Subject: New module for our HPLC range: preparative fraction collector

Hello,

We make liquid chromatography instruments and sell them through specialist dealers. Their customers now purify compounds as well as analyse them, and we have nothing to collect the fractions. Please design a preparative HPLC fraction collector module that fills 126 standing test tubes. We expect to build 1,500 a year.

The tubes are 16 mm in diameter and 100 mm tall; some users have shorter ones, down to 55 mm. The full tubes weigh 3 kg, and their rack has to come out at the front, as other stacks stand on both sides. Between neighbouring tubes we allow 2 s, with the flow going to waste meanwhile. Flow is up to 50 ml/min at up to 6 bar, in 1.6 mm tubing: water, methanol or acetonitrile. Allow 50 g for fittings and tubing at the moving outlet.

It joins our stack, so it must be 345 mm wide. Keep it within 500 mm deep, 230 mm high and 15 kg. A detector loads its top with 130 N. Our modules locate on four bumps, 13 mm across and 1.5 mm high, on a 268 by 374 mm rectangle. Leaks from above arrive 42 mm right of the middle, near the front. Waste leaves by a hose of 7 mm bore.

Mains is 100 to 240 V through an IEC C14 inlet, 180 W at most. Control is by CAN, with two RJ45 sockets. IEC 61010-1 applies. Nobody may reach moving parts while they are driven, solvent vapour must stay away from the electrics, and leaks must be detected. Dealers repair on site with hand tools.

This is a premium product: reliability comes before cost, though cost still counts. We have an assembly hall and a small machine shop, and regular suppliers for castings, mouldings, sheet metal, turned parts, extrusions, printed prototypes, circuit boards and finishing.

Kind regards,
Head of Products

---

Positions are in mm from the floor under the middle of the base's front face: x right, y back, z up.

**1. What the tubes and the stack ask for**

126 tubes make 14 columns by 9 rows. At a pitch of 18.3 by 19 the outer centres span 238 by 152, and 1.8 of metal stays between 16.5 holes. The needle must reach every centre, clear a 100 mm tube and come down to a 55 mm one. The structure carries 30 N of full tubes and 130 N of detector.

**2. A swinging arm on one long slide**

The rack stays still, and the needle moves in X, Z and a rotation, theta. Two other layouts lose on depth:
- *Moving the rack.* A 191 deep rack travelling 152 sweeps 343. Of the permitted 500, 157 remains for drives and electrics, which take 228 here. It would also shake 3 kg of open tubes.
- *A sliding Y beam.* Its tail would run 152 back from the X rods. The electrics' wall is 34 behind them, or 96 if we used all the depth allowed.

The arm turns about y = 117 and is 105 long. The last row, at y = 176, needs arccos(−59/105) = 124° each way; the range is 130°. X travels 210, exactly twice the arm. With less, a strip in the middle would be out of reach from both sides.

**3. X: fast screw, two rods**

The rods are 8 mm hardened shafts, 136 apart in height. The arm's 3.8 N, taken at its axis 136 ahead, puts 3.8 N sideways on each rod; the outlet's 50 g, up to 241 ahead, adds 0.9 N, and the carriage's 6 N, about 37 ahead, adds 1.6 N. Each is screwed to a shoulder in one cheek of the frame and floats in the other, so they don't fight over length.

A 0.18 N m stepper drives a screw of 12 lead through a 16:20 belt. At a third of holding torque and 50% screw efficiency, 0.06 × 1.25 × 2π / 0.012 × 0.5 gives 20 N, rated as 19 N. About 1 kg reaching 250 mm/s in 0.1 s needs 2.5 N, plus friction.

**4. Z: a screw that holds without a brake**

Z travels 60, which puts the needle's tip between z = 131 and 71. Tubes stand at z = 23.5, so a 100 mm tube leaves 7.5 free. The 8 × 3 screw is about 30% efficient. Below 50% it doesn't run back, so the arm stays up without power. The 0.12 N m motor gives 0.04 × 2π / 0.003 × 0.3 = 25 N against 4.3 N for the arm with those 50 g, plus friction in its bushes.

**5. Theta: geared, round a hollow shaft**

Bringing 50 g at 105 mm to 400°/s (7 rad/s) in 0.05 s takes 0.05 × 0.105² × 140 = 0.077 N m. The carrier's own 40 g, spread along it, adds about 0.02. A flat 0.05 N m can motor, used at half, gives 0.025 directly. A 2:1 belt and an 18:60 gear pair raise that to 0.14 N m at 85% efficiency. They also free the axis for a shaft with a 4 mm bore, which the outlet tube passes. A wedge under the arm stops the carrier 2° beyond its range, before the tube twists. The large gear is pressed onto the shaft's flat, because encoder and reference sensor lie ahead of this joint and can't see play in it.

**6. The valve rides on the arm**

From valve to tip is about 0.2 m of 0.8 bore, or 0.1 ml. A valve on the chassis would add the moving loop's length to what carries over between fractions. At 50 ml/min, water loses 0.8 bar per metre in this bore, which 6 bar can afford. Wetted parts are PTFE, PEEK, FFKM, ETFE and 316 stainless, with a brazed joint between needle and hub.

**7. Rack and left side**

A moulded PP-GF30 tray carries two 2 mm aluminium plates that hold the tubes at two heights. It slides out forwards on two runners. The upper plate reaches x = −163.5, beyond the chassis wall at −157.5. The left wall therefore starts behind the rack, and a magnetically held side door closes the gap. Magnets under the tray tell three Hall sensors that it is home, and which tray it is.

**8. Carrying the detector past the open corner**

Ribs in the top cover bear on a 1.2 mm steel top plate. The load goes on through walls and bulkhead to the base's ribs, posts and feet. The front left bump has no wall below it. Taken as a cantilever, its 32.5 N acts 175 from the first screw on the 23.5 deep flange, where the screw's hole leaves a section modulus of 84 mm³: 32.5 × 175 / 84 = 68 MPa. The left wall's front end stands with its own foot on a rib of the base.

**9. Air first to the electrics, then to the solvent**

Fresh air enters low on the left, cools supply and drivers, and passes into the tube compartment. The fan draws it out with the vapour, down a closed foam duct and out on the right. The opposite direction would cool supply and main board with vapour. The 24 V side draws 65 W; a 20 K rise needs 10 m³/h, and the fan moves 64 in free air.

**10. Leaks and waste**

A funnel in the top takes leaks from above and a hose leads them to the internal tray. That drains through the leak pan to an 8 mm spigot for the waste hose. Spills in the rack fall through nine holes to the deck, and reach the leak sensor behind a dam that rinses don't cross. A second sensor watches the internal tray, near its drain.

**11. Doors**

Opening either door disables all three drivers, and a solenoid locks the front one during a run. Without power its bolt drops, so the tubes stay accessible. Two sprung sliders on flats of the hinges hold the front door open.

**12. Cables**

Two flat cables loop to the carriage (26 ways) and on to the arm (16 ways), bending at about 14 and 16 mm radius. Small boards at their ends take the plugs, so a motor or the valve can be changed without replacing a loop.

**How it is made, at 1,500 a year**
- *Covers and doors:* moulded PC-ABS V0, 2.5 walls, 1° draft on the outer walls.
- *Slide, arm and carrier:* moulded PBT-GF30. Seats for the slide's and arm's bushes are reamed afterwards, as moulding alone won't align them.
- *Chassis parts:* laser-cut and bent steel, which needs no press tools. The 2 mm drive frames are reamed after bending.
- *Rods, shaft and needle hub:* turned.
- *Foam:* two moulded halves hold the main board and form the air ducts.
- *Bought:* motors with encoders, screws, belts, bearings, valve, supply, fan and sensors.

**Assembly**
1. Rivet bulkhead, post and guard to the chassis; screw it onto the base, over the leak pan.
2. Fit supply, lower foam, main board, tray base and internal tray.
3. Build arm, carriage and transport frame on the bench; lower them in as one unit.
4. Plug the main board's leads in from above, then fit the upper foam and interface board.
5. Fit the top plate with its door, then panels, top cover, side door and rack.

For service, the side covers come off first; then the top cover unclips and the top plate unscrews, once the mains plug is out: the safety lever must slide across the inlet to free it.

**Check against the brief**
The model that follows doesn't have a latch that opens from the front yet. This and the vapour in the tube compartment keep it from going into production.
- *126 tubes, 55 to 100 mm:* met. All centres are in reach, and the tip can stop just above any rim, from z = 123.5 down to 78.5. It can't dip into the tubes by more than 3, because the tube guide at the hub hangs only that much higher.
- *2 s between neighbours:* to be tested. The longest step, where the arm changes sides, is 192 mm, or 0.8 s plus ramps.
- *50 g at the outlet:* met, about 0.1 of 0.14 N m with the carrier.
- *50 ml/min, 6 bar:* to be tested. The valve is rated at exactly 6 bar; the pressure peaks as it switches have to be worked out, and call for a stronger valve if they exceed that.
- *Size:* met with the door closed, 345 wide as asked, 438 of 500 deep over the thumb screws, 201.5 of 230 high over the bumps.
- *15 kg:* met at the specified 13.5 kg; the parts add up to an estimated 12.2 kg.
- *Rack and detector loads:* to be tested. The chassis is the weak spot, at an estimated 146 MPa when the module stands on its feet alone; DX51D sheet has no guaranteed yield strength. Chassis and top plate are therefore made of S250GD, whose guaranteed 250 MPa gives a factor of 1.7.
- *Bumps, leak inlet, waste hose and C14:* met. The bumps are 13 across and 1.5 high, on 268 by 374; the funnel spans x = 22 to 62, round the leaks' 42; the 8 mm spigot suits the hose's 7 mm bore; the supply takes 100 to 240 V through its C14 inlet.
- *CAN:* to be completed. Two RJ45 sockets stand on the main board and open through the rear wall, but their circuit isn't part of this design.
- *180 W:* met, 65 W drawn at 24 V. Two outlets fused at 1 A can add 48 W, which leaves 67 W for the supply's own losses.
- *Vapour:* to be tested for supply and main board, which the air stream protects only while the fan runs; missed for motors, solenoids, sensors, fan and the small boards in the tube compartment. These work in the vapour, at 24 V or less, and rely on its dilution. An air-flow sensor in the fresh air under the main board keeps motors and solenoids off until the fan has purged the compartment, and whenever the flow fails; without power, the valve leads to waste. The fan has potted electronics, as it must start in the vapour. How far the air dilutes a spill has to be worked out.
- *Cooling and air flow:* to be tested. Each side has 22 vents of 5 by 10.5, or 1,155 mm². There 10 m³/h runs at 2.4 m/s and loses about 9 Pa, which makes 18 Pa for intake and exhaust. Vents 3.6 wide, most of them only 3.5 high on the intake side, would have about 480 mm² open there and lose about 50 Pa, more than a flat 80 mm fan usually gives. Whether the fan's curve covers the whole path has to be tested.
- *Leak detection:* to be tested. Spills in the rack reach the sensor behind the dam. Leaks into the internal tray, including those from above, would drain off unseen before that dam, so the tray has a sensor of its own. On its level floor, a leak from above spreads 9 from under the hose's end to the sensor's tip, but 14 to the drain; the tip hangs 0.2 over the floor. This sensor is ignored during rinses and while the delay sensor is in use. How small a leak it notices, and how soon it is dry again, have to be tested.
- *No reach to driven parts, IEC 61010-1:* to be tested. There is no emergency stop, and the front door is locked during a run, so the power button has to stop the module by hand. Whether one failed Hall sensor can leave the drives live behind an open door has to be worked out.
- *Front removal:* missed where the stack on the right leaves no room for a finger, as the door's latch is pressed from that side and the brief grants no such gap. How to release it from the front has to be worked out, as the closed door and its window cover it.
- *Hand-tool repair:* met for motors, valve, boards and supply, though the board that reads the tray's magnets lies under the chassis, which must come off the base first. Staked bushes and the pressed gear are changed together with their slide or arm.
- *Reliability:* not shown. The life of nuts, bushes, belts and flat cables has to be worked out and tested, for a number of runs to be agreed with you.
- *Cost:* not costed; tools and unit cost at 1,500 a year have to be worked out.

Also open: acetonitrile can craze PC and PC-ABS. Splashes must be wiped off, but vapour still reaches doors and windows, which need a resistant material or proof that theirs lasts. The closed door's shell permanently bears 44 N from each slider spring, so its creep must be calculated. The theta gear's bore must hold 7.90 +0.05, or its grip is lost when warm.

design.py (build123d, millimetres) builds the pieces and their assembly, and ends with product, the parts list, where each made piece names the folder of its shop programs. Its other words: bodies: what moves as one, the first standing still; joins: how the copies of a body hold; joints: a tree, each at 0 in the pose drawn; stops: copies that meet at the end of a range; couples: gears, screws, belts and cables; followers: pushed along until they touch; springs: their two ends; cables: drawn only; order: each copy with the way it comes from, and how far; show: about six seconds of the product at work; set: formed after fitting; carries: the load of its use; yearly: how many are made in a year; spec: the ratings, loads, sizes and flows of such a product; drives: what moves each axis; tools: tool points with their payload; unit: two parts of one bought reducer or screw. Part 1 of 5:

FILE: design.py
"""Preparative HPLC fraction collector: an X-Z-theta arm carries a needle and a diverter valve over a tray of 126 tubes."""
import math

from build123d import *


# ---- Case
WIDTH, BAND_W, DEPTH, HEIGHT = 345, 325, 418, 200
SIDE, BAND = WIDTH / 2, BAND_W / 2
WALL, DRAFT, RIB_DRAFT = 2.5, 1, 0.6
COVE, SHUT_DRAFT = WALL / 2, 3  # the covers' inside corners, and the lean of edges at which a mould's halves shut on each other
FOOT_H, PANEL_Z0, PANEL_Z1, PANEL_Y0, PANEL_IN = 1, 16, 184, -1.5, 159.9
BASE_FLOOR = FOOT_H + WALL
RECESS_W, RECESS_APEX, RECESS_R = 125, 50, 70
LABEL_X, LABEL_Z, BADGE_X, BADGE_Z, FIELD_Y = (98, 148), (3.5, 13.5), (-148, -98), (187, 196), 0.6  # sunk fields for the type label and the maker's badge
EYE_X, EYE_Z = 168.5, (20, 27.7)
VENT_Y, VENT_PITCH, VENT_W, VENT_SILL, VENT_TOP = 323, 7.8, 5, 4, 14.5
VENTS = [VENT_Y + k * VENT_PITCH for k in range(-12, 10)]  # y of each, on both sides
PLENUM_X, PLENUM_Y = -8, 220  # walls in the base part the fresh air, on the left, from the exhaust, which has vents on the right
BUMPS = [(x, y) for x in (-134, 134) for y in (30, 404)]
BASE_SCREWS = [(-110, 45), (135, 100), (-147, 205), (-25, 392), (135, 392)]
BASE_POSTS = [(80, 9), (-20, 60), (77, 105), (77, 180), (-110, 180), (0, 180), (135, 240), (-100, 300), (0, 300), (-110, 392)]
SIDE_RIBS_Y, REAR_RIBS_X, RIB = (30, 110, 197, 272.3, 334.7, 404), (-134, -60, 60, 134), 1.5  # under the chassis walls
STRIP_TOP, POST_Y, SEAM, PANEL_LOW = 32.5, 382.5, 0.5, PANEL_Z0 + 0.2
PANEL_SCREW_Z, LEFT_SCREWS, RIGHT_SCREWS = 24.5, (45.5, 174), (60, 374)
LEFT_SEAT, LIP_X = -170, -166.5
SIDE_WINDOW_Y, SIDE_WINDOW_Z, PANE = 188, (54.5, 148), 2
WINDOW_PEGS = [(y, z) for y in (178, 12, 95) for z in (58.5, 144)]
PEG_D, PEG_SEAT, PEG_ROOM, PEG_LOCATES, PEG_ALIGNS = 2.9, 3, 4.6, WINDOW_PEGS[0], WINDOW_PEGS[2]  # a hole and a slot locate the pane; the other pegs stand in glue
STRIP_STEP, PANEL_GATE, DOOR_GATE, GATE_ROOM = (LIP_X - 0.1, 193.5), (BAND + 0.8, DEPTH / 2), (-169, 210), 20  # x and y of the left frame's step, and of the notches that clear two gates' vestiges
STRIP_GATE_Y = STRIP_STEP[1] - 8  # under the strip where it overhangs the base
CLIPS, CLIP_W, CLIP_STRAP, CLIP_T, CLIP_Z, CLIP_BITE = [(43, 186), (350, 180)], 8, 3.5, 1.7, 157, 0.8  # the top cover's clips: y and the top of the eye
LAMP_X, LAMP_Z, LAMP_W, PIPE_T, PIPE_Y = 143, 189, 8, 3, 302
BUTTON_X, BUTTON_W, BUTTON_Z, BUTTON_TRAVEL, ROD_T = -139, 20, (4.5, 11.5), 3, 3
RISER_Y, ROD_GUIDES_Y, ROD_Z, BUTTON_BACK, SWITCH_Z = (291, 300), (100, PLENUM_Y), (6, 15.5), 8, 32

# ---- Chassis
SHEET, FLOOR_Z, WALL_X, REAR_Y, BULKHEAD_Y, LID_Z, FRONT_Y = 1.2, 17.2, 157.5, 412.5, 287, 194.3, 3.5
WALL_FOOT = (194, 200)  # the left wall's front end stands on a rib of the base, so that a stack's weight passes no bend
WALL_IN, WALL_TOP, FLANGE_Z, TOP_SCREW_Z = WALL_X - SHEET, 183, 172, 177
TOP_SCREWS_LEFT, TOP_SCREWS_RIGHT, TOP_SCREWS_REAR = (205, 395), (30, 235, 395), (-125, 125)
CLINCH_HOLE, CLEAR_M3, CLEAR_M4, RIVET_HOLE, PILOT_29, PILOT_22 = 4.2, 3.4, 4.5, 3.1, 2.4, 1.8
BULKHEAD_RIVETS = [(279, 34), (279, 165)]
POST_X, POST_FRONT, POST_BACK, POST_TOP = 121, 9, 35, 152
FLOOR_WAY, PLUG_HOLE = (133, 26), 16  # for the waste tube and two sensors' leads; a grommet in that hole passes their plugs
POST_RIVETS, GUARD_RIVETS, GUARD_Y = [(19, 28), (19, 143)], [(128, 93), (128, 111)], 115
POST_TAB, GUARD_SHELF_X, GUARD_SHELF_Y, GUARD_SHELF_Z = (140, 155), (140, 152), 75, 82.5
POST_HOLES_Z, POST_SLOTS_Z, POST_SLOT_H = (66, 124.5), (78.5, 138), 9.5
SMALL_BOARD_X, SMALL_BOARD_SCREWS = 151.5, [(42, 155), (42, 66), (62, 100)]
FAN_AT, FAN_S, FAN_T, FAN_PITCH = (42, 80), 80, 25, 71.5
AIR_SLOT, INTAKES, EXHAUSTS = (6, 70), [(x, 350) for x in range(-135, -50, 12)], [(x, 350) for x in range(12, 130, 12)]  # in the floor
SUPPLY_X, SUPPLY_Y, SUPPLY_H = (-155, -45), RISER_Y[1] + BUTTON_TRAVEL, 70
EARTH_AT, TERMINAL_T = (-26, 340), 1.6
INLET_AT, LEVER_AT, SUPPLY_SCREWS = (-135, 37), (-141.5, 82), [(-60, 28), (-60, 76)]
LEVER_T, LEVER_NOSE = 2.8, (-163, 31)
LEVER_TRAVEL, LEVER_PEG, LEVER_SHOULDER = 8, (-148, 60), (4, 3)
BOARD_T, BOARD_Z, BOARD_X, BOARD_Y = 1.6, 141, (-146, 146), (298, 412)
FOAM_SPLIT, FAN_TOP = BOARD_Z + BOARD_T, FAN_AT[1] + FAN_S / 2 + 2  # where the two foams meet, and the roof of the fan's bay
CARD_Z, CARD_X, CARD_Y, CARD_SCREWS = 168, (-57, 65), 352, [(-51, 402), (59, 402)]
THUMB_SCREWS = [(-68, 177), (75, 177)]
SOCKET_RISE = 6.3  # D-sub axis above its board
D_SUB_POSTS, D_SUB_LEAN, POST_THREAD = {15: 33.3, 9: 25}, 10, (2.84, 0.635)  # DA-15 and DE-9, by their ways, with 4-40 UNC jack posts
REAR_D_SUBS, CARD_D_SUBS = {"sampler": (121, 15), "serial": (79, 9), "remote": (42, 9)}, {"bcd": (29, 15), "contacts": (-20, 9)}  # x and ways
REAR_JACKS = {"can 1": (13, 17), "can 2": (-8, 17), "dc 1": (-56, 10), "dc 2": (-70, 10)}  # x and width
D_SUB_BACK, D_SUB_PEGS, CARD_FACE = 10.54, 9.12, REAR_Y + SHEET  # from a D-sub's flange to its first pin and to its pegs
JACK_BACK, JACK_PEGS = 13, (11.43, 6.35)  # RJ45: from the board's edge to its first pin; its pegs, apart and from that pin
HARNESS_X, HARNESS_Z = (-105, -30), (147, 165)
RIBBON_WAY = (12, (112, 155))  # width and z of the bulkhead's notch, which passes the ribbon's plug
PLUG_Y = 313  # the row of plugs on the main board
MAIN_PLUGS = {"supply": -120, "x motor": -97, "x encoder": -79, "x sensor": -64, "flex": -42, "fan": 30}
AIR_SENSOR_AT = (-48, 335)  # under the main board, where the fresh air turns from the chimney to the harness window
BOARD_PADS = [(-118, 324), (-88, 305), (-80, 324), (-56, 305), (20, 324), (20, 350), (110, 332), (134, 332)]
RIBBON_WAYS, RIBBON_PITCH, RIBBON_MAIN, RIBBON_SMALL = 26, 1.27, (122, 332), (60, 137)
CARD_PLUG, CARD_SOURCE, PILLARS_X, PILLAR_W = (4, 359), (4, 340), (-10, 100), 22
SIDE_MAGNETS = [((370, 148.5), BOARD_X[0] + 3), ((20, 177.5), -WALL_X - SHEET), ((350, 100), -WALL_X)]  # y and z, and x of the face: the first is sensed, two hold
SIDE_HALL, DOOR_HALL = (BOARD_X[0] + 7, SIDE_MAGNETS[0][0][0]), (14, POST_HOLES_Z[0])
SMALL_PLUGS = {"lock": (29, 80), "leak": (58, 68), "tray": (57, 76), "delay": (56, 84), "drain": (44, 92)}  # y and z on the sensor board

# ---- Front door, in its own frame: y runs from the hinge to the free edge, z to the inside
HINGE_Y, HINGE_Z, DOOR_OPEN, DOOR_L, DOOR_HALF = -10, 178, 163, 162, 7
HINGES_X, HINGE_W, BARREL_D, CAM_FLAT, HINGE_LEG, HINGE_DROP, DOOR_STOP = (-136, 120), 34, 10, 3.6, 7, 7.5, 3
WEB_W, WEB_TOP, STOP_FROM, STOP_RELIEF = 4.5, 5.3, 4.3, 0.3  # the webs that stop the open door, and the barrel's relief beside them
PIN_D, PIN_L, PIN_SEAT = 3, 45, 2.97
PANE_Y, OPENING_X, OPENING_Y = (31, 125), (-151, 138), (36, 111.5)
GRIP_X, GRIP_Y, PANE_RIM, PANE_CATCH, PANE_CATCH_Z = 126, 128.5, 5, (4.6, 2.8), 1.2
PANE_SEAT = SIDE - PANE - 0.65  # x of the shell's sides behind the pane's ends
LOOP_W, HOOK_W, HOOK_Y, HOOK_H = 9.5, 3, (127, 129.5), 22  # the catch loop's opening; the lock hook's nose, and its height over the frame
DOOR_SCREWS = [(-161, 118), (-162, 9), (-105, 9), (88, 9), (159, 9), (151, 146)]
DETENT_W, DETENT_END, SPRING_FITTED, SPRING_FREE, SPRING_D, SPRING_WIRE, SPRING_COILS = 19, 27.4, 14, 17, 6.5, 1, 6
DOOR_MAGNET, BOSS_H = (147.5, HINGE_Z - POST_HOLES_Z[0]), 12
LOOP_X, LATCH_Z, LATCH_AXIS, LATCH_SWING = (152.5, 155), 100.5, (162, 26), 6
LATCH_SCREWS, LATCH_SEAT, LATCH_FOOT, LATCH_H, LATCH_FACE, LATCH_WALL = [(3, 124), (3, 77)], 160, WALL_X + 0.1, 33, 171, 1.8
LATCH_Y, LATCH_BITE, LATCH_HOOK, TRUNNION_D, LATCH_SPRING_Y = (-2, 45), 1.7, 25, 3.6, 38  # nose and loop are undercut, so that a pull draws the rocker shut
NOSE_ROOT, NOSE_H = 156.5, 6
LATCH_SPRING_FITTED, LATCH_SPRING_FREE, LATCH_SPRING_WIRE, LATCH_SPRING_COILS = LATCH_FACE - LATCH_WALL - LATCH_SEAT, 13, 0.6, 5
LOCK_AT, LOCK_SCREWS_Z, LOCK_STROKE = (142.5, 16.5), (24, 36), 5

# ---- Tray for 126 tubes of 16 mm
TRAY_X, TRAY_Y, TRAY_Z, TRAY_SPLIT, TRAY_WALL = (-162.3, 99), (-1, 190), (21, 68), 36.5, 2.3
STEP_Y, STEP_Z, WING_X = -12, (17.5, 47.5), -165.5
COLUMNS, ROWS, TUBE_PITCH, TUBE_HOLE, GRID_AT = 14, 9, (18.3, 19), 16.5, (-32.5, 100)
PLATE_T, SPACER_L, SINK_D = 2, 25, 6.8
TRAY_POSTS = [(GRID_AT[0] + s * dx, y) for dx, y in ((104, 7), (5 * TUBE_PITCH[0], GRID_AT[1] + 3.5 * TUBE_PITCH[1])) for s in (-1, 1)]
RUNNERS_X, DECK_Z, LIP_SPAN = (-140, 77), 19, (-10, 110)
TRAY_LEAD, RAIL_GAP, RAIL_T, RAIL_FLARE, RAIL_Y = 5, 1.3, 1.6, 4, (3, 26)  # lead-ins: the tray's rear corners, and the rails' mouths
between_tubes = lambda i, j: (GRID_AT[0] + i * TUBE_PITCH[0], GRID_AT[1] + (j + 0.5) * TUBE_PITCH[1])
TRAY_DRAINS, TRAY_CODES = [between_tubes(i, j) for i in (-4, 0, 4) for j in (-4, -1, 2)], [between_tubes(i, 3) for i in (-3, -2, -1)]
TRAY_CODE, MAGNET_SEAT, MAGNET_SUNK = TRAY_CODES[::2], 5.95, 0.6  # this tray has magnets over the outer two of three Hall sensors
CODE_MAGNET_L, CATCH_MAGNET_L, MAGNET_ROOF = 10, 3, 1.7  # the code's field must reach through the deck and the chassis floor's window
CODE_MOUTH, CODE_MOUTH_L = 6.2, 7  # a drafted bore leads a code magnet to its tight seat
CATCH_AT, CATCH_Y = (GRID_AT[0], TRAY_SPLIT), 192.9  # a magnet holds the tray home against the transport frame
CODE_BOARD_X, CODE_BOARD_Y, CODE_BOARD_Z, CODE_SCREWS, CODE_PLUG = (-96, -40), (146, 173), 8.5, [(-90, 152), (-60, 152)], (-46, 155)
DECK_SCREWS, DRAIN_AT, SPILL_AT = [(-120, 100), (-30, 170), (55, 100)], (111, 45), (67, 70)
SINK_SCREWS, DELAY_AT, DELAY_SEAT, DELAY_EAR = [(138, 130), (138, 176)], (114, 115), 46, 13
PAN_X, PAN_Y, PAN_TOP, PAN_SCREWS, LEAK_AT, DAM_Y = (10, 122), (33, 80), 13.5, [(25, 85), (107, 85)], (70, 62), 53
SINK_LEAK_AT, SINK_LEAK_Z = (109, 51), 26.3  # the internal tray's leak sensor: its tip is nearer to the drain hose's end than the drain is, and 0.2 over the floor
OUTLET_AT, OUTLET_D, OUTLET_BORE, OUTLET_END = (30, 7.6), 8, 5.2, 14  # spigot for a corrugated waste hose of 7 mm bore
FUNNEL_X, FUNNEL_Y, SPOUT_Z, FUNNEL_SCREWS, HOLDER_AT = (22, 62), (11, 29), 180.5, [(30, 33.5), (54, 33.5)], (-12, 40)
HOLDER_H, HOLDER_PILOT = 14, 6.5
HOLDER_SEATS, HOLDER_DROP, HOLDER_BORE, HOLDER_THROAT, HOLDER_SLIT = (-4, 4), 11, 1.5, 1.2, 11  # keyholes for 1/16 inch tube
INLET_WAY = (HOLDER_AT[0] + HOLDER_SEATS[0], 24)

# ---- Transport: X along the rear, Z on the carriage, theta at the front of the arm
X_AT, X_MIN, X_STROKE, X_LEAD = 43, -114, 210, 12  # stroke and lead
Z_STROKE, Z_LEAD = 60, 3
THETA_AT, THETA_SWING, CARRIER_L = 155, 130, 105  # the carrier's heading from +x
FRAME_T, CHEEK_L, CHEEK_R, FRAME_Y, CHEEK_TOP = 2, -137, 150.5, (193, 284), 190
FRAME_SCREWS = [(x, y) for x in (-75, 130) for y in (208, 273)]
X_ROD_Y, X_RODS_Z, X_SCREW_Z, X_MOTOR_Y, X_ROD_D = 253, (45, 181), 163, 264, 8
COARSE, ROD_CHAMFER, ROD_TAPPED, ROD_DRILLED = {2: 0.4, 3: 0.5, 4: 0.7}, 0.4, 9, 12  # thread pitches, and the rods' ends
X_SPIGOT, Z_SPIGOT, SPIGOT_L, ROD_PLAY, ROD_OVER = 6, 4.5, 1.8, 0.02, FRAME_T + 1  # a rod is screwed to its shoulder in one reamed hole, and floats in the other
STAY_AT, BEARING_SCREWS = (-147.5, 182), [(X_ROD_Y + s * 10.8, X_SCREW_Z) for s in (-1, 1)]  # the left cheek takes the X screw's thrust both ways
SLIDE_HALF, SLIDE_Y, SLIDE_T, X_BUSH_D, Z_BUSH_D = 20, 242, 3, 12, 10
BUSH_L, BUSH_SUNK, BUSH_GRIP, BUSH_DRILL_UNDER = 10, 0.6, 0.06, 0.2
SLIDE_SCREWS, NUT_SCREWS = [(-7, 78), (7, 62)], [(-7, X_SCREW_Z - 6.3), (7, X_SCREW_Z + 6.3)]
Z_SCREW_Y, Z_ROD_Y, Z_RODS_X, Z_ROD_D, Z_FOOT, Z_HEAD, BUFFER_D = 216, 229.5, (-13, 13), 6, 40, 176, 12
ARM_Y, ARM_Z, ARM_H, ARM_HALF, ARM_WALL, TUBE_DROP, LID_T = 117, 153, 16, 21.5, 2, 13, 2
LID_SCREWS = [(x, y) for x in (-17, 17) for y in (39, 81)]
Z_NUT_SCREWS_X, Z_NUT_SEAT = (-11, 11), 13
ARM_CROSS_Y = 87.8  # the wall between the gears and the nut
MODULE, PINION_TEETH, GEAR_TEETH, BACKLASH = 0.6, 18, 60, 0.1
CLUSTER_Y = MODULE * (PINION_TEETH + GEAR_TEETH) / 2
CLUSTER_PLAY = 0.4  # under the lid: the nylon swells
BELT_PITCH, BELT_LAND, BELT_BACK = 2, 0.254, 0.376  # 2 mm round-tooth belts
X_TEETH, X_BELT, Z_TEETH, Z_BELT, THETA_TEETH, THETA_BELT = (20, 16), 158, (16, 16), 100, (32, 16), 122  # driven, driving
NEMA_S, NEMA_PITCH, NEMA_PILOT, MOTOR_SHAFT, PULLEY_L = 35, 26, 22, 18, 15  # NEMA 14
X_MOTOR_L, Z_MOTOR_L, ENCODER_H, CAN_L, CAN_ENCODER_H, CAN_EARS = 34, 28, 10, 15, 6, 42
BEARING_D, BEARING_SEAT, BEARING_W, JOURNAL_D, SHAFT_D, SHAFT_FLAT = 16, 15.99, 5, 5, 8, 3.4
HUB_D, HUB_SCREWS_Y, CARRIER_TOP, CARRIER_BOTTOM, CARRIER_WALL, CARRIER_END, GUIDE_FLOOR = 27, (-7.5, 7.5), -4.5, -12, 1.8, 6.6, 1.5
CARRIER_LEAN = 90 - math.degrees(math.asin((HUB_D / 2 - CARRIER_END) / (CARRIER_L + 2)))  # its sides' normal, from its length
SHAFT_BORE, SHAFT_TOP, FLANGE_D, FLANGE_TOP, SHOULDER_D, SHOULDER_TOP, PILOT_L, FLAT_FROM = 4, 23, 22, -1.5, 10, -1, 2, 4.5
GEAR_GRIP, GEAR_SEAT, GEAR_LEAD = 0.1, 4.5, 0.3  # the theta gear is pressed onto the shaft and its flat: interference, length of the seat, and lead-in
WAVE_H, SHIM_T = 0.8, 0.5  # the preload washer's working height, and the shim over it
GROOVE_D, GROOVE_W, GROOVE_Z, SHAFT_CHAMFER = 7, 1, ARM_H + LID_T + 0.95 + WAVE_H + SHIM_T, 0.4  # DIN 6799 clip
NEEDLE_HUB_S, NEEDLE_SEAT, NEEDLE_IN = 7, 1.65, 4
SNAP_W, SNAP_BITE, SNAP_Y = 3, 0.45, (1.5, NEEDLE_HUB_S / 2 + 0.05)  # the arms that hold the needle's hub, and the windows over their barbs
PORT_THREAD, PORT_CORE, NEEDLE_PORT = (4.83, 0.794), 4.05, (5.5, 7)  # 10-32 UNF flat-bottom port for 1/16 inch tube: its depth as tapped and as drilled
FERRULE_CONE, NUT_IN, NUT_OUT = [(1.7, 1.3), (1, 4)], 4.7, 10  # the cone's radius and height over the port's floor; the nut's length in and out of the hub
NEEDLE_Z, NEEDLE_TIP, NEEDLE_D, NEEDLE_BORE, NEEDLE_BEND, NEEDLE_HUB = CARRIER_TOP - CARRIER_WALL - NEEDLE_HUB_S / 2, -22, 1.6, 0.8, 5, (84, 96)
CLIP_X, VALVE_Y, VALVE_SCREW = 28, 23, (13, 9)
SENSOR_SPAN, SENSOR_THREAD, X_SENSOR, Z_SENSOR, THETA_SENSOR = 9, 2, (243, 66), (-16, 219), (11.6, 0)
VANE_R, VANE_FROM, VANE_ARC, CLUSTER_FLANGE = (10.4, 12.3), 90, 135, 21.6  # the theta sensor sees the vane while the carrier points left of forward
FLEX_PITCH, X_WAYS, Z_WAYS, FLEX_Z, FLEX_X = 0.5, 26, 16, 131.5, 32  # the two flat cables: their conductors, the X loop's height and the Z loop's x
CLAMP_L, CLAMP_GAP, X_CLAMPS, Z_CLAMPS = 10, 1.7, (-5, 14), (146, 27)  # x on the frame and on the carriage; z on the carriage and on the arm
LINK_X, LINK_Z, LINK_Y, LINK_SCREWS = (-18, 50), (121.5, 152), SLIDE_Y + SLIDE_T + 3.5, [(-13, 127), (45, 147)]  # the carriage board
LINK_PLUGS = {"x flex": (1, FLEX_Z), "z flex": (FLEX_X, 146.5), "motor": (17, 146.5), "encoder": (4, 146.5), "sensor": (-8, 146.5)}
SHELF_X, SHELF_Y, SHELF_TAB, SHELF_SCREWS, SHELF_RISE = (24, 49), (24, 84), (90, 33), [(44, 30), (44, 78)], 6  # the arm board, and the lid's tab behind it
SHELF_PLUGS = {"flex": (FLEX_X, 78.5), "motor": (32, 63), "encoder": (32, 53), "sensor": (32, 43), "valve": (31, 33)}
BUMPERS, X_SENSOR_WAY = [(243, 130), (Z_SCREW_Y, 54)], (272, 138)


def belt_centres(teeth, length):
    """Distance between two pulleys on a belt of that pitch length."""
    r1, r2 = (n * BELT_PITCH / (2 * math.pi) for n in teeth)
    run = length - math.pi * (r1 + r2)
    return (run + math.sqrt(run ** 2 - 8 * (r1 - r2) ** 2)) / 4


X_MOTOR_Z = X_SCREW_Z - math.sqrt(belt_centres(X_TEETH, X_BELT) ** 2 - (X_MOTOR_Y - X_ROD_Y) ** 2)
Z_MOTOR_X = belt_centres(Z_TEETH, Z_BELT)
THETA_MOTOR_Y = CLUSTER_Y + belt_centres(THETA_TEETH, THETA_BELT)
CAN_SCREWS, THETA_SENSOR_WAY = [(0, THETA_MOTOR_Y + s * CAN_EARS / 2) for s in (-1, 1)], (0, -1, 0)
THETA_SENSOR_SCREW = tuple(c + SENSOR_SPAN * way for c, way in zip(THETA_SENSOR, THETA_SENSOR_WAY))
X_ROD_L, Z_ROD_L = CHEEK_R - CHEEK_L + ROD_OVER, Z_HEAD - Z_FOOT + ROD_OVER
NUT_Y, TUBES_Y = Z_SCREW_Y - ARM_Y, Z_ROD_Y - ARM_Y
CUT = Mode.SUBTRACT

# ---- Features. Outlines and centres are given in the two axes other than "along", in the order x, y, z.
PLANES = {"x": (Plane.YZ, Vector(1, 0, 0)), "y": (Plane.XZ, Vector(0, 1, 0)), "z": (Plane.XY, Vector(0, 0, 1))}


def outline(points, inset=0):
    """A polygon sketch; a third number rounds that corner."""
    clockwise = sum(p[0] * q[1] - q[0] * p[1] for p, q in zip(points, [*points[1:], points[0]])) < 0
    with BuildSketch() as shape:
        Polygon(*[p[:2] for p in (points[::-1] if clockwise else points)], align=None)
        if inset:
            offset(amount=-inset, kind=Kind.INTERSECTION)
        for u, v, r in (p for p in points if len(p) == 3 and p[2] > inset):
            fillet(shape.vertices().sort_by_distance((u, v, 0))[0], r - inset)
    return shape.sketch


def raise_sketch(along, sketch, span, draft=0, mode=Mode.ADD, cove=0):
    """Extrudes a sketch from span[0] to span[1]; with draft it narrows on the way. cove rounds a pocket's corners and the edges of its floor."""
    plane, axis = PLANES[along]
    way = axis * math.copysign(1, span[1] - span[0])
    if cove:
        with BuildPart() as pocket:
            raise_sketch(along, sketch, span, draft)
            mouth = pocket.faces().sort_by(Axis((0, 0, 0), way))[0]
            fillet(pocket.edges() - mouth.edges(), cove)
        add(pocket.part, mode=mode)
        return
    faces = [Location(axis * span[0]) * (plane * face) for face in sketch.faces()]
    extrude([f if f.normal_at().dot(way) > 0 else -f for f in faces], amount=abs(span[1] - span[0]), taper=draft, mode=mode)


def prism(along, points, span, draft=0, mode=Mode.ADD, inset=0, cove=0):
    raise_sketch(along, outline(points, inset), span, draft, mode, cove)


def block(x, y, z, along="z", draft=0, mode=Mode.ADD, r=0, cove=0):
    spans = {"x": x, "y": y, "z": z}
    span = spans.pop(along)
    (u0, u1), (v0, v1) = (sorted(s) for s in spans.values())
    prism(along, [(u0, v0, r), (u1, v0, r), (u1, v1, r), (u0, v1, r)], span, draft, mode, cove=cove)


def edges_within(part, x, y, z):
    """The part's edges whose middles lie in that box."""
    return part.edges().filter_by(lambda edge: all(low <= c <= high for c, (low, high) in zip(edge @ 0.5, (x, y, z))))


def rounds(along, centres, d, span, draft=0, mode=Mode.ADD):
    with BuildSketch() as circles:
        with Locations(*centres):
            Circle(d / 2)
    raise_sketch(along, circles.sketch, span, draft, mode)


def holes(along, centres, d, span, draft=0):
    rounds(along, centres, d, span, draft, CUT)


def slots(along, centres, size, span, r=0, mode=CUT):
    with BuildSketch() as shapes:
        with Locations(*centres):
            RectangleRounded(*size, r) if r else Rectangle(*size)
    raise_sketch(along, shapes.sketch, span, mode=mode)


def turn(profile, at=(0, 0, 0), mode=Mode.ADD):
    """Revolves (radius, height) points about an upright axis."""
    revolve(Location(at) * (Plane.XZ * outline(profile)), Axis(at, (0, 0, 1)), mode=mode)


def fold(along, path, span, t=SHEET):
    """A strip of sheet metal round the mid-line path, with an inner bend radius of one thickness."""
    line = [Vector(*p) for p in path]
    ways = [(b - a).normalized() for a, b in zip(line, line[1:])]
    left, right = [], []
    for p, a, b in zip(line, [ways[0], *ways], [*ways, ways[-1]]):
        out, bend = Vector(-a.Y - b.Y, a.X + b.X) * (t / 2 / (1 + a.dot(b))), a.cross(b).Z
        inner, outer = (t, 2 * t) if bend > 1e-6 else (2 * t, t) if bend < -1e-6 else (0, 0)
        left.append((p.X + out.X, p.Y + out.Y, inner))
        right.append((p.X - out.X, p.Y - out.Y, outer))
    prism(along, left + right[::-1], span)


def shut_lean(height):
    return height * math.tan(math.radians(SHUT_DRAFT))


def about(middle, size):
    return middle - size / 2, middle + size / 2


def square(at, pitch):
    return [(u, v) for u in about(at[0], pitch) for v in about(at[1], pitch)]


def polar(r, degrees):
    return r * math.cos(math.radians(degrees)), r * math.sin(math.radians(degrees))


def d_shape(at, ways, play):
    """A D-sub socket's shell, with that play all round."""
    half, high = (D_SUB_POSTS[ways] - 8.3) / 2 + play, 3.95 + play
    less = 2 * high * math.tan(math.radians(D_SUB_LEAN))
    return [(at[0] + u, at[1] + v, 2) for u, v in ((-half, high), (half, high), (half - less, -high), (less - half, -high))]


def jack_posts(sockets, board):
    return [(u, board + BOARD_T + SOCKET_RISE) for x, ways in sockets.values() for u in about(x, D_SUB_POSTS[ways])]


def d_sub_openings(sockets, board, span):
    for x, ways in sockets.values():
        prism("y", d_shape((x, board + BOARD_T + SOCKET_RISE), ways, 1.2), span, mode=CUT)
    holes("y", jack_posts(sockets, board), 3.1, span)


def involute(teeth):
    """Spur teeth of 20 degrees pressure angle; one tooth points along +x."""
    pitch = MODULE * teeth / 2
    base, tip, root = pitch * math.cos(math.radians(20)), pitch + MODULE, pitch - 1.25 * MODULE
    roll = lambda r: math.tan(math.acos(base / r)) - math.acos(base / r)
    half = lambda r: math.degrees((math.pi * MODULE - BACKLASH) / (4 * pitch) + roll(pitch) - roll(r))
    low, step = max(base, root), 360 / teeth
    with BuildSketch() as wheel:
        with BuildLine():
            for a in (k * step for k in range(teeth)):
                for s in (-1, 1):
                    ThreePointArc(*[polar(r, a + s * half(r)) for r in (low, pitch, tip)])
                    if root < low:
                        Line(polar(root, a + s * half(low)), polar(low, a + s * half(low)))
                Line(polar(tip, a - half(tip)), polar(tip, a + half(tip)))
                Line(polar(root, a + half(low)), polar(root, a + step - half(low)))
        make_face()
    return wheel.sketch


def pulley_radius(teeth):
    return teeth * BELT_PITCH / (2 * math.pi) - BELT_LAND


def pulley_teeth(teeth):
    """The rim of a pulley for a 2 mm round-tooth belt."""
    with BuildSketch() as rim:
        Circle(pulley_radius(teeth))
        with PolarLocations(pulley_radius(teeth) - 0.15, teeth):
            Circle(0.6, mode=CUT)
    return rim.sketch


# ---- Case
def base_plan(inset):
    return outline([(-BAND, 0, 2), (-RECESS_W / 2, 0), (0, RECESS_APEX, RECESS_R + 2 * inset), (RECESS_W / 2, 0), (BAND, 0, 2), (BAND, DEPTH, 2), (-BAND, DEPTH, 2)], inset)


def base_notches(mode):
    block(about(BUTTON_X, BUTTON_W + 1.8), (-1.5, 5), (PANEL_Z0, BUTTON_Z[0] - 0.2), draft=SHUT_DRAFT, mode=mode)
    block(about(OUTLET_AT[0], OUTLET_D + 1.6), (OUTLET_END, PAN_Y[0] + 2), (PANEL_Z0, BASE_FLOOR), draft=SHUT_DRAFT, mode=mode)  # leak outlet
    block((43, 57), (6, 22), (PANEL_Z0, 5), draft=SHUT_DRAFT, mode=mode)  # way for the waste tube


def make_base():
    with BuildPart() as base:
        raise_sketch("z", base_plan(0), (PANEL_Z0, FOOT_H), DRAFT)
        raise_sketch("z", base_plan(WALL), (PANEL_Z0, BASE_FLOOR), DRAFT, CUT, COVE)
        block(LABEL_X, (-1, FIELD_Y), LABEL_Z, "y", mode=CUT)
        rounds("z", BUMPS, 18, (FOOT_H, 0), 10)  # ring feet take the bumps of the module below
        holes("z", BUMPS, 14, (0, FOOT_H + 0.6), 10)
        rounds("z", BASE_SCREWS + BASE_POSTS, 6.5, (BASE_FLOOR, PANEL_Z0), DRAFT)
        holes("z", BASE_SCREWS + BASE_POSTS, PILOT_29, (PANEL_Z0, BASE_FLOOR + 1), RIB_DRAFT)
        rounds("z", PAN_SCREWS, 5, (BASE_FLOOR, PAN_TOP - 1.8), DRAFT)
        holes("z", PAN_SCREWS, PILOT_22, (PAN_TOP - 1.8, BASE_FLOOR + 1), RIB_DRAFT)
        for s in (-1, 1):
            for y in SIDE_RIBS_Y:
                block((s * 142, s * (BAND - 1)), about(y, RIB), (BASE_FLOOR, PANEL_Z0), draft=RIB_DRAFT)
            for span in ((10 if s > 0 else 186, VENTS[0] - 4), (VENTS[-1] + 3, DEPTH - 6)):  # rails under the walls, open at the vents
                block(about(s * (WALL_X - 2.6 * SHEET), RIB + 0.2), span, (BASE_FLOOR, PANEL_Z0), draft=RIB_DRAFT)
        for x in REAR_RIBS_X:
            block(about(x, RIB), (DEPTH - 24, DEPTH - 1), (BASE_FLOOR, PANEL_Z0), draft=RIB_DRAFT)
        block((-BAND + 1, BAND - 1), (PLENUM_Y - 0.05, PLENUM_Y + 1.8), (BASE_FLOOR, PANEL_Z0), draft=RIB_DRAFT)
        block(about(PLENUM_X, RIB), (PLENUM_Y + 1, DEPTH - 1), (BASE_FLOOR, PANEL_Z0), draft=RIB_DRAFT)
        rounds("z", CODE_SCREWS, 6.5, (BASE_FLOOR, CODE_BOARD_Z), DRAFT)
        holes("z", CODE_SCREWS, PILOT_29, (CODE_BOARD_Z, BASE_FLOOR - 0.5), RIB_DRAFT)
        for y, width in [(BUTTON_BACK + BUTTON_TRAVEL, BUTTON_W + 4), *((y, 10) for y in ROD_GUIDES_Y)]:  # the first guide stops the button
            block(about(BUTTON_X, width), (y - 0.05, y + 1.8), (BASE_FLOOR, ROD_Z[1]), draft=RIB_DRAFT)
            block(about(BUTTON_X, ROD_T + 0.9), about(y + 1, 4), (PANEL_Z0, ROD_Z[0] - 0.1), draft=DRAFT, mode=CUT)
        base_notches(CUT)
        for y in VENTS:
            for s in (-1, 1):
                block((s * (BAND + 1), s * (BAND - 4)), about(y, VENT_W), (VENT_SILL, VENT_TOP), "x", mode=CUT)
    return base.part


def make_top_cover():
    under = HEIGHT - WALL
    with BuildPart() as top:
        block((-BAND, BAND), (0, DEPTH), (PANEL_Z1, HEIGHT), draft=DRAFT, r=2)
        fillet(top.edges().group_by(Axis.Z)[-1], 1.2)
        block((-BAND + WALL, BAND - WALL), (WALL, DEPTH - WALL), (PANEL_Z1, under), draft=DRAFT, mode=CUT, cove=COVE)
        for x, y in BUMPS:
            turn([(0, HEIGHT - 1), (6.5, HEIGHT - 1), (6.5, HEIGHT), (4, HEIGHT + 1.5, 6), (0, HEIGHT + 1.5)], (x, y, 0))
        rounds("z", BUMPS, 12, (under, LID_Z + SHEET))
        holes("z", BUMPS, 9, (LID_Z, under))
        holes("z", BUMPS, 9, (under, under + 1.3), 30)
        slots("z", [(x, DEPTH / 2) for x in (-150, -100, -50, 0, 50, 100, 150)], (RIB, DEPTH - 20), (under, LID_Z + SHEET), mode=Mode.ADD)  # ribs and rings bear on the top plate
        block(FUNNEL_X, (FUNNEL_Y[0] - 2, FUNNEL_Y[1] + 2), (under, LID_Z), mode=CUT)
        block(FUNNEL_X, FUNNEL_Y, (HEIGHT, under), draft=DRAFT, mode=CUT, r=3)  # leaks from above fall into the funnel; the rib stops short of this window
        holes("z", [INLET_WAY], 8, (under, HEIGHT))
        for x in (-RECESS_W / 2, RECESS_W / 2):
            block(about(x, 1.7), (-1, 0.9), (HEIGHT, PANEL_Z1), draft=RIB_DRAFT, mode=CUT)
        slots("y", [(LAMP_X, LAMP_Z)], (LAMP_W, PIPE_T), (-1, 4))
        block(BADGE_X, (-1, FIELD_Y), BADGE_Z, "y", mode=CUT)
        for s in (-1, 1):
            for y, eye in CLIPS:  # each eye snaps over a tab of the top plate; the ribs beside it centre the cover
                block((s * (BAND - WALL), s * (BAND - WALL + CLIP_T)), about(y, CLIP_W + 2 * CLIP_STRAP), (PANEL_Z1, CLIP_Z - 3), draft=0.5)
                slots("x", [(y, (CLIP_Z + eye) / 2)], (CLIP_W, eye - CLIP_Z), (s * (BAND + 1), s * (BAND - WALL - 0.5)))
                block((s * (WALL_X + SHEET + 0.1), s * (BAND - 1)), about(y + 14, RIB), (under, PANEL_Z1), draft=0.5)
    return top.part


def rear_eye(s, mode):
    """The D-shaped opening low in a side panel's rear wall."""
    with BuildPart() as eye:
        block((s * PANEL_IN, s * EYE_X), (DEPTH - WALL - 2, DEPTH + 2), EYE_Z, "x", SHUT_DRAFT)
        fillet(eye.edges().group_by(Axis((0, 0, 0), (s, 0, 0)))[-1].filter_by(Axis.Y), 3)
    add(eye.part, mode=mode)


def panel_front(x):
    """The open fronts of the right panel and the side door lean back towards their faces."""
    return x, PANEL_Y0 + 0.2 - shut_lean(SIDE - abs(x))


def right_notches(mode):
    rear_eye(1, mode)
    for y, _ in CLIPS:  # the top cover's clips pass here
        block((PANEL_IN, BAND - 0.2), about(y, CLIP_W + 2 * CLIP_STRAP + 2), (PANEL_Z1 - WALL - 1, PANEL_Z1 + 1), "x", SHUT_DRAFT, mode)
    block((PANEL_IN, PANEL_GATE[0]), about(PANEL_GATE[1], GATE_ROOM), (-10, PANEL_LOW + WALL + 1), "x", SHUT_DRAFT, mode)  # sets the gate clear of the base


def make_right_panel():
    with BuildPart() as panel:
        block((PANEL_IN, SIDE), (PANEL_Y0 - 5, DEPTH), (PANEL_LOW, PANEL_Z1), "x", DRAFT)
        prism("z", [panel_front(PANEL_IN - 1), panel_front(SIDE + 1), (SIDE + 1, -10), (PANEL_IN - 1, -10)], (0, HEIGHT), mode=CUT)
        fillet(panel.edges().group_by(Axis.X)[1], 2)
        fillet(panel.edges().group_by(Axis.X)[-1], 1.2)
        block((PANEL_IN, SIDE - WALL), (PANEL_Y0 - 5, DEPTH - WALL), (PANEL_LOW + WALL, PANEL_Z1 - WALL), "x", DRAFT, CUT, cove=COVE)
        right_notches(CUT)
        block((PANEL_GATE[0], SIDE - WALL), about(PANEL_GATE[1], GATE_ROOM - 4), (PANEL_LOW, PANEL_LOW + 1), "x", DRAFT)  # the gate is trimmed on this pad
        for y in (120, 300):  # tongues go behind the top cover's skirt
            block((PANEL_IN, PANEL_IN - 1.1), about(y, 30), (PANEL_Z1 - WALL, PANEL_Z1 + 3), "x")
        screws = [(y, PANEL_SCREW_Z) for y in RIGHT_SCREWS]
        rounds("x", screws, 9.6, (SIDE - WALL, WALL_X), DRAFT)
        holes("x", screws, 6.4, (SIDE, WALL_X + WALL + 1), DRAFT)
        holes("x", screws, CLEAR_M3, (SIDE, WALL_X))
        rounds("x", LATCH_SCREWS, 5, (SIDE - WALL, LATCH_SEAT), DRAFT)
        holes("x", LATCH_SCREWS, PILOT_22, (LATCH_SEAT, SIDE - WALL - 1.5), 0.5)
        block((SIDE - WALL - 1, SIDE + 1), (PANEL_Y0 - 1, LATCH_Y[1] + 1.5), about(LATCH_Z, LATCH_H + 1.2), mode=CUT)
        for z in about(LATCH_Z, LATCH_H + 4):  # these close the seats of the latch's trunnions
            block((SIDE - WALL, LATCH_AXIS[0] + TRUNNION_D / 2 + 0.1), about(LATCH_AXIS[1], 9), about(z, 1.8), "x", RIB_DRAFT)
    return panel.part


def left_plan(inset):
    return outline([(PANEL_Y0, PANEL_LOW), (DEPTH, PANEL_LOW, 2), (DEPTH, PANEL_Z1, 2), (POST_Y, PANEL_Z1), (POST_Y, STRIP_TOP), (PANEL_Y0, STRIP_TOP)], inset)


def left_notches(mode):
    rear_eye(-1, mode)
    block((-PANEL_IN, STRIP_STEP[0]), (-10, STRIP_STEP[1]), (-10, 40), "x", SHUT_DRAFT, mode)  # room for the tray and the chassis lip
    block((STRIP_STEP[0], -SIDE + WALL), (-5, 4), (PANEL_Z0 + 4.2, STRIP_TOP - 5), "x", SHUT_DRAFT, mode)
    block((-PANEL_IN, LEVER_NOSE[0] - 1), (DEPTH - WALL - 1, DEPTH + 1), (LEVER_NOSE[1] - 0.5, LEVER_NOSE[1] + 17), "x", SHUT_DRAFT, mode)  # for the safety lever's nose
    block((-PANEL_IN, DOOR_GATE[0]), about(DOOR_GATE[1], GATE_ROOM), (STRIP_TOP - WALL - 1.5, STRIP_TOP + 1.5), "x", SHUT_DRAFT, mode)  # under the side door's gate


def make_left_frame():
    with BuildPart() as frame:
        raise_sketch("x", left_plan(0), (-PANEL_IN, -SIDE), DRAFT)
        fillet(frame.edges().group_by(Axis.X)[0].sort_by(Axis.Y)[-1], 1)
        raise_sketch("x", left_plan(WALL), (-PANEL_IN, -SIDE + WALL), DRAFT, CUT, COVE)
        left_notches(CUT)
        block((STRIP_STEP[0], -SIDE + WALL), about(STRIP_GATE_Y, GATE_ROOM - 8), (PANEL_LOW, PANEL_LOW + 1), "x", DRAFT)  # the gate is trimmed on this pad
        block((-PANEL_IN, -PANEL_IN + 1.1), (POST_Y + 6, DEPTH - 8), (PANEL_Z1 - WALL, PANEL_Z1 + 3), "x")
        screws = [(y, PANEL_SCREW_Z) for y in LEFT_SCREWS]
        rounds("x", screws, 8.6, (-SIDE + WALL, LIP_X), DRAFT)
        holes("x", screws, 6, (-SIDE, LEFT_SEAT), DRAFT)
        holes("x", screws, CLEAR_M3, (-SIDE, LIP_X))
    return frame.part


def make_side_door():
    back, low, rim = POST_Y - SEAM, STRIP_TOP, -166.6
    z0, z1 = SIDE_WINDOW_Z
    with BuildPart() as door:
        block((rim, -SIDE), (PANEL_Y0 - 5, back), (low, PANEL_Z1), "x", DRAFT, r=1)
        prism("z", [panel_front(rim + 1), panel_front(-SIDE - 1), (-SIDE - 1, -10), (rim + 1, -10)], (0, HEIGHT), mode=CUT)
        fillet(edges_within(door, (-SIDE + 1, rim - 1), about(PANEL_Y0, 2), (0, HEIGHT)), 1)
        fillet(door.edges().group_by(Axis.X)[0], 0.6)
        block((rim, -SIDE + WALL), (PANEL_Y0 - 5, back - WALL), (low + WALL, PANEL_Z1 - WALL), "x", DRAFT, CUT, cove=COVE)
        block((rim, -BAND + 0.4), (PANEL_Y0, back), (PANEL_Z1 - WALL, PANEL_Z1), "x", DRAFT)
        block((-SIDE + WALL, -SIDE + PANE + 1.8), (PANEL_Y0 + 0.2, SIDE_WINDOW_Y + WALL), (z0 - WALL, z1 + WALL), "x")  # ledge for the pane
        block((-SIDE - 1, -SIDE + PANE), (PANEL_Y0 - 1, SIDE_WINDOW_Y), SIDE_WINDOW_Z, mode=CUT)
        block((-SIDE, -160), (7, SIDE_WINDOW_Y - 7), (z0 + 8, z1 - 8), mode=CUT)
        holes("x", [PEG_LOCATES], PEG_SEAT, (-SIDE, -160))
        slots("x", [PEG_ALIGNS], (PEG_ROOM, PEG_SEAT), (-SIDE, -160), 0.5)
        holes("x", [at for at in WINDOW_PEGS if at not in (PEG_LOCATES, PEG_ALIGNS)], PEG_ROOM, (-SIDE, -160))
        block((-SIDE + WALL, -SIDE + WALL + 0.6), (PANEL_Y0 + 0.2, PANEL_Y0 + 4), (low + 0.5, low + 16.5), "x")
        block((-SIDE + WALL + 0.6, rim), (-10.5, PANEL_Y0 + 4), (low + 0.5, low + 16.5), "x", r=2)  # the closed front door traps this tab
        for at, end in SIDE_MAGNETS:
            rounds("x", [at], 9.4, (-SIDE + WALL, end), DRAFT)
            holes("x", [at], 5, (end, -SIDE + WALL), DRAFT)
            holes("x", [at], 6.05, (end, end - 3))
        for y in (71, 283):
            block((-SIDE - 1, -SIDE + 1.5), about(y, 5), (PANEL_Z1 - 1, PANEL_Z1 + 1), mode=CUT)
    return door.part

def make_side_window():
    with BuildPart() as pane:
        block((-SIDE, -SIDE + PANE), (PANEL_Y0 + 1.5, SIDE_WINDOW_Y - 0.2), (SIDE_WINDOW_Z[0] + 0.2, SIDE_WINDOW_Z[1] - 0.2), "x")
        rounds("x", WINDOW_PEGS, PEG_D, (-SIDE + PANE, -SIDE + PANE + 1.8))
    return pane.part


def make_button():
    with BuildPart() as button:
        block(about(BUTTON_X, BUTTON_W), (BUTTON_BACK, -9), BUTTON_Z, "y", RIB_DRAFT, r=1)
        block(about(BUTTON_X, BUTTON_W - 2.6), (BUTTON_BACK, -6.5), (BUTTON_Z[0] + 1.2, BUTTON_Z[1] - 1.2), "y", RIB_DRAFT, CUT)
        block(about(BUTTON_X, ROD_T + 0.1), (-10, 0), (6.95, 9.05), mode=CUT)
    return button.part


def make_switch_rod():
    """Its riser pushes the supply's switch, and brings the light of that switch's lamp to the button."""
    (y0, y1), (low, high) = RISER_Y, ROD_Z
    with BuildPart() as rod:
        prism("x", [(-9, 7), (-6.5, 7), (-6.5, low), (y1 - 4, low), (y1, 10), (y1, SWITCH_Z + 4, 1), (y0, SWITCH_Z + 4, 1), (y0, high), (22, high), (16, 10), (-6.5, 10), (-6.5, 9), (-9, 9)],
              about(BUTTON_X, ROD_T))
    return rod.part


def make_light_pipe():
    """Its teeth lie behind the top plate's flange, before the bulkhead and under the top plate."""
    low, high = about(LAMP_Z, PIPE_T)
    front, back = about(PIPE_Y, PIPE_T)
    tooth = lambda y, z0, z1: [(y, z0), (y, z1), (y + 4, z1), (y + 4, z0)]
    under = [(2.8, low), *tooth(FRONT_Y + SHEET + 0.3, low, low - 2), *tooth(BULKHEAD_Y - 4.4, low, low - 3), (front, low)]
    with BuildPart() as pipe:
        prism("x", [*under, (front, BOARD_Z + 5), (back, BOARD_Z + 5), (back, low), (front, high), *tooth(BULKHEAD_Y - 1.4, high, LID_Z - 0.3)[::-1], (2.8, high)], about(LAMP_X, PIPE_T))
    return pipe.part


def make_safety_lever():
    """Its nose lies over the top plate's hook. It frees the hook only by sliding across the mains inlet, which a plug prevents."""
    (x, z), (nose, under), face, edge = LEVER_AT, LEVER_NOSE, REAR_Y + SHEET, INLET_AT[0] - 12.5
    with BuildPart() as lever:
        prism("y", [(x + 5, 93.5, 1), (-153, 93.5), (-155, 88), (-155, 60), (nose, under + 3), (nose, under), (-154, under), (-154, 22, 1), (edge, 22, 1), (edge, 54), (x + 5, 54, 1)], (face, face + LEVER_T), DRAFT)
        block((-154, x + 4), (face + LEVER_T, face + LEVER_T + 1), about(z - 6, RIB), "y", DRAFT)
        rounds("y", [LEVER_PEG], 4, (face, face - 1.1))
        slots("y", [(x - LEVER_TRAVEL / 2, z)], (LEVER_TRAVEL + LEVER_SHOULDER[0] + 0.1, LEVER_SHOULDER[0] + 0.25), (face, face + LEVER_T), LEVER_SHOULDER[0] / 2)
    return lever.part


# ---- Chassis
def make_chassis():
    mid, wall, edge, rear = FLOOR_Z - SHEET / 2, WALL_X - SHEET / 2, WALL_X - 2 * SHEET, REAR_Y - SHEET
    down, right, left, back = (FLOOR_Z + 1, FLOOR_Z - 2), (WALL_IN, WALL_X), (-WALL_X, -WALL_IN), (REAR_Y, REAR_Y + SHEET)
    with BuildPart() as chassis:
        prism("z", [(-edge + 2, 3, 2), (-RECESS_W / 2 - 3, 3), (0, RECESS_APEX + 3, RECESS_R), (RECESS_W / 2 + 3, 3), (edge - 2, 3, 2), (edge - 2, rear - 2), (-edge + 2, rear - 2)], (FLOOR_Z - SHEET, FLOOR_Z))
        fold("y", [(edge - 5, mid), (wall, mid), (wall, WALL_TOP)], (POST_FRONT, rear - 2))
        fold("y", [(-edge + 5, mid), (-wall, mid), (-wall, WALL_TOP)], (WALL_FOOT[1] + 1.5, rear - 2))
        prism("x", [(WALL_FOOT[0], PANEL_Z0), (WALL_FOOT[1], PANEL_Z0), (WALL_FOOT[1], FLOOR_Z + 3), (WALL_FOOT[1] + 3, FLOOR_Z + 3), (WALL_FOOT[1] + 3, WALL_TOP), (WALL_FOOT[0], WALL_TOP)], left)
        fold("y", [(-edge + 5, mid), (LIP_X + SHEET / 2, mid), (LIP_X + SHEET / 2, 30)], (30, 188))
        fold("x", [(rear - 5, mid), (REAR_Y + SHEET / 2, mid), (REAR_Y + SHEET / 2, LID_Z - 2)], (-edge + 2, edge - 2))
        block((-WALL_X, WALL_X), back, (FLOOR_Z + 5, WALL_TOP))
        holes("z", BASE_SCREWS, CLEAR_M3, down)
        holes("z", DECK_SCREWS + FRAME_SCREWS, CLINCH_HOLE, down)
        block((60, 120), (40, 75), down, mode=CUT, r=3)  # over the leak pan
        block(about(BUTTON_X, 5), (RISER_Y[0], SUPPLY_Y + 1), down, mode=CUT)
        holes("z", [FLOOR_WAY], PLUG_HOLE, down)
        block((TRAY_CODES[0][0] - 7, TRAY_CODES[-1][0] + 7), about(TRAY_CODES[0][1], 14), down, mode=CUT, r=3)  # over the tray's Hall sensors
        holes("z", [EARTH_AT], 4, down)
        slots("z", INTAKES + EXHAUSTS, AIR_SLOT, down, 2.5)
        holes("x", [(y, PANEL_SCREW_Z) for y in LEFT_SCREWS], CLINCH_HOLE, (LIP_X, LIP_X + SHEET))
        holes("x", [(y, TOP_SCREW_Z) for y in TOP_SCREWS_LEFT], CLINCH_HOLE, left)
        slots("x", [(SIDE_MAGNETS[0][0][0], SIDE_MAGNETS[0][0][1] + 1)], (22, 17), left, 6)  # the side door's magnet reaches in to its Hall sensor, and swings out freely
        holes("x", BULKHEAD_RIVETS, RIVET_HOLE, left)
        holes("x", [(y, PANEL_SCREW_Z) for y in RIGHT_SCREWS] + [(y, TOP_SCREW_Z) for y in TOP_SCREWS_RIGHT] + SMALL_BOARD_SCREWS, CLINCH_HOLE, right)
        holes("x", BULKHEAD_RIVETS + POST_RIVETS + GUARD_RIVETS, RIVET_HOLE, right)
        holes("x", [(153, 112)], 7, right)
        holes("y", [(x, TOP_SCREW_Z + 3) for x in TOP_SCREWS_REAR] + THUMB_SCREWS, CLINCH_HOLE, back)
        holes("y", [LEVER_AT, *SUPPLY_SCREWS], CLEAR_M3, back)
        slots("y", [INLET_AT], (25, 32), back, 2)  # IEC 60320 C14
        slots("y", [(LEVER_PEG[0] + LEVER_TRAVEL / 2, LEVER_PEG[1])], (LEVER_TRAVEL + 5, 4.3), back, 2)
        d_sub_openings(REAR_D_SUBS, BOARD_Z, back)
        for x, width in REAR_JACKS.values():
            slots("y", [(x, BOARD_Z + BOARD_T + SOCKET_RISE + 0.5)], (width, 15.5), back, 1)
        block((CARD_X[0] - 2, CARD_X[1] + 2), back, (CARD_Z - 6, CARD_Z + 15.3), "y", mode=CUT, r=1)
    return chassis.part


def make_top_plate():
    mid, wall, through = LID_Z + SHEET / 2, WALL_X + SHEET / 2, (LID_Z - 1, LID_Z + 2)
    front, back, tab = (FRONT_Y, FRONT_Y + SHEET), (REAR_Y + SHEET, REAR_Y + 2 * SHEET), BAND - WALL + CLIP_BITE - 0.4
    with BuildPart() as plate:
        block((-WALL_X + 3, WALL_X - 3), (FRONT_Y + 4, REAR_Y - 2), (LID_Z, LID_Z + SHEET))
        for s in (-1, 1):
            fold("y", [(s * 150, mid), (s * wall, mid), (s * wall, FLANGE_Z)], (POST_FRONT, REAR_Y - 3))
            for y, _ in CLIPS:
                fold("y", [(s * wall, FLANGE_Z + 2), (s * wall, FLANGE_Z - 0.8), (s * tab, CLIP_Z + 6.4), (s * tab, CLIP_Z + 0.2)], about(y, CLIP_W - 0.5))
        low, hook, end = LEVER_NOSE[1] - 7.5, LEVER_NOSE[1] - 0.5, REAR_Y + SHEET + LEVER_T  # the safety lever holds this strap down
        prism("x", [(REAR_Y - 13, FLANGE_Z), (REAR_Y - 13, low, 3), (end, low, 3), (end, hook), (REAR_Y - 3, hook, 1), (REAR_Y - 3, FLANGE_Z)], (-WALL_X, -WALL_X - SHEET))
        fold("x", [(12, mid), (FRONT_Y + SHEET / 2, mid), (FRONT_Y + SHEET / 2, FLANGE_Z)], (-WALL_X + 3, WALL_X - 3))
        for x in HINGES_X:
            block(about(x, HINGE_W + 1), front, (HINGE_Z - HINGE_DROP - 4.5, FLANGE_Z + 3), "y", r=2)
            holes("y", [(u, HINGE_Z - HINGE_DROP) for u in about(x, HINGE_W - HINGE_LEG)], CLEAR_M3, front)
        for x in TOP_SCREWS_REAR:
            fold("x", [(REAR_Y - 6, mid), (REAR_Y + 1.5 * SHEET, mid), (REAR_Y + 1.5 * SHEET, TOP_SCREW_Z - 2)], about(x, 50))
            holes("y", [(x, TOP_SCREW_Z + 3)], CLEAR_M3, back)
        holes("x", [(y, TOP_SCREW_Z) for y in TOP_SCREWS_LEFT], CLEAR_M3, (-WALL_X, -WALL_X - SHEET))
        holes("x", [(y, TOP_SCREW_Z) for y in TOP_SCREWS_RIGHT], CLEAR_M3, (WALL_X, WALL_X + SHEET))
        slots("y", [(LAMP_X, LAMP_Z)], (PIPE_T + 0.3, PIPE_T + 0.3), front)
        block((FUNNEL_X[0] + 1, FUNNEL_X[1] - 1), (FUNNEL_Y[0] + 1, FUNNEL_Y[1] - 1), through, mode=CUT, r=2)
        holes("z", [*FUNNEL_SCREWS, HOLDER_AT], 2.5, through)
        holes("z", [INLET_WAY], 10, through)
    return plate.part


def make_bulkhead():
    mid, wall, through = BULKHEAD_Y + SHEET / 2, WALL_IN - SHEET / 2, (BULKHEAD_Y, BULKHEAD_Y + SHEET)
    grille = [(8 * (i + j / 2), 7 * j) for i in range(-7, 8) for j in range(-5, 6)]
    with BuildPart() as bulkhead:
        block((-WALL_IN + 3, WALL_IN - 3), through, (FLOOR_Z, LID_Z), "y", r=2)
        for s in (-1, 1):
            for y, z in BULKHEAD_RIVETS:
                fold("z", [(s * 150, mid), (s * wall, mid), (s * wall, y - 7)], about(z, 16))
        holes("x", BULKHEAD_RIVETS, RIVET_HOLE, (-WALL_X, WALL_X))
        holes("y", [(FAN_AT[0] + u, FAN_AT[1] + v) for u, v in grille if 14 < math.hypot(u, v) < 36], 6.4, through)
        holes("y", square(FAN_AT, FAN_PITCH), CLEAR_M4, through)
        block(HARNESS_X, through, HARNESS_Z, "y", mode=CUT, r=4)
        block((WALL_IN - RIBBON_WAY[0], WALL_X + 3), through, RIBBON_WAY[1], "y", mode=CUT, r=3)
        holes("y", [STAY_AT], CLINCH_HOLE, through)
        block(about(LAMP_X, PIPE_T + 0.4), through, (LAMP_Z - PIPE_T / 2, LID_Z), mode=CUT)
    return bulkhead.part


def make_post():
    left, front, right = (POST_X, POST_X + SHEET), (POST_FRONT, POST_FRONT + SHEET), (WALL_IN - SHEET, WALL_IN)
    with BuildPart() as post:
        fold("z", [(POST_X + SHEET / 2, POST_BACK), (POST_X + SHEET / 2, POST_FRONT + SHEET / 2), (WALL_IN - SHEET / 2, POST_FRONT + SHEET / 2), (WALL_IN - SHEET / 2, 26)], (FLOOR_Z + 1.5, POST_TOP))
        block(left, (POST_BACK - 9, POST_BACK), (POST_TOP - 5, 170), "x")
        fold("y", [(sum(right) / 2, POST_TOP - 5), (sum(right) / 2, POST_TAB[1]), POST_TAB], (POST_FRONT + 4, 26))
        holes("x", [(24, z) for z in POST_HOLES_Z], 14, left)
        holes("x", POST_RIVETS, RIVET_HOLE, right)
        holes("y", [(148.5, z) for z in POST_HOLES_Z], 7, front)
        slots("y", [(SMALL_BOARD_X - BOARD_T / 2, z) for z in POST_SLOTS_Z], (BOARD_T + 0.8, POST_SLOT_H), front)
        slots("y", [(LOCK_AT[0], 51.5)], (11, 14.5), front)
        holes("y", [(LOCK_AT[0], z) for z in LOCK_SCREWS_Z], CLEAR_M3, front)
    return post.part
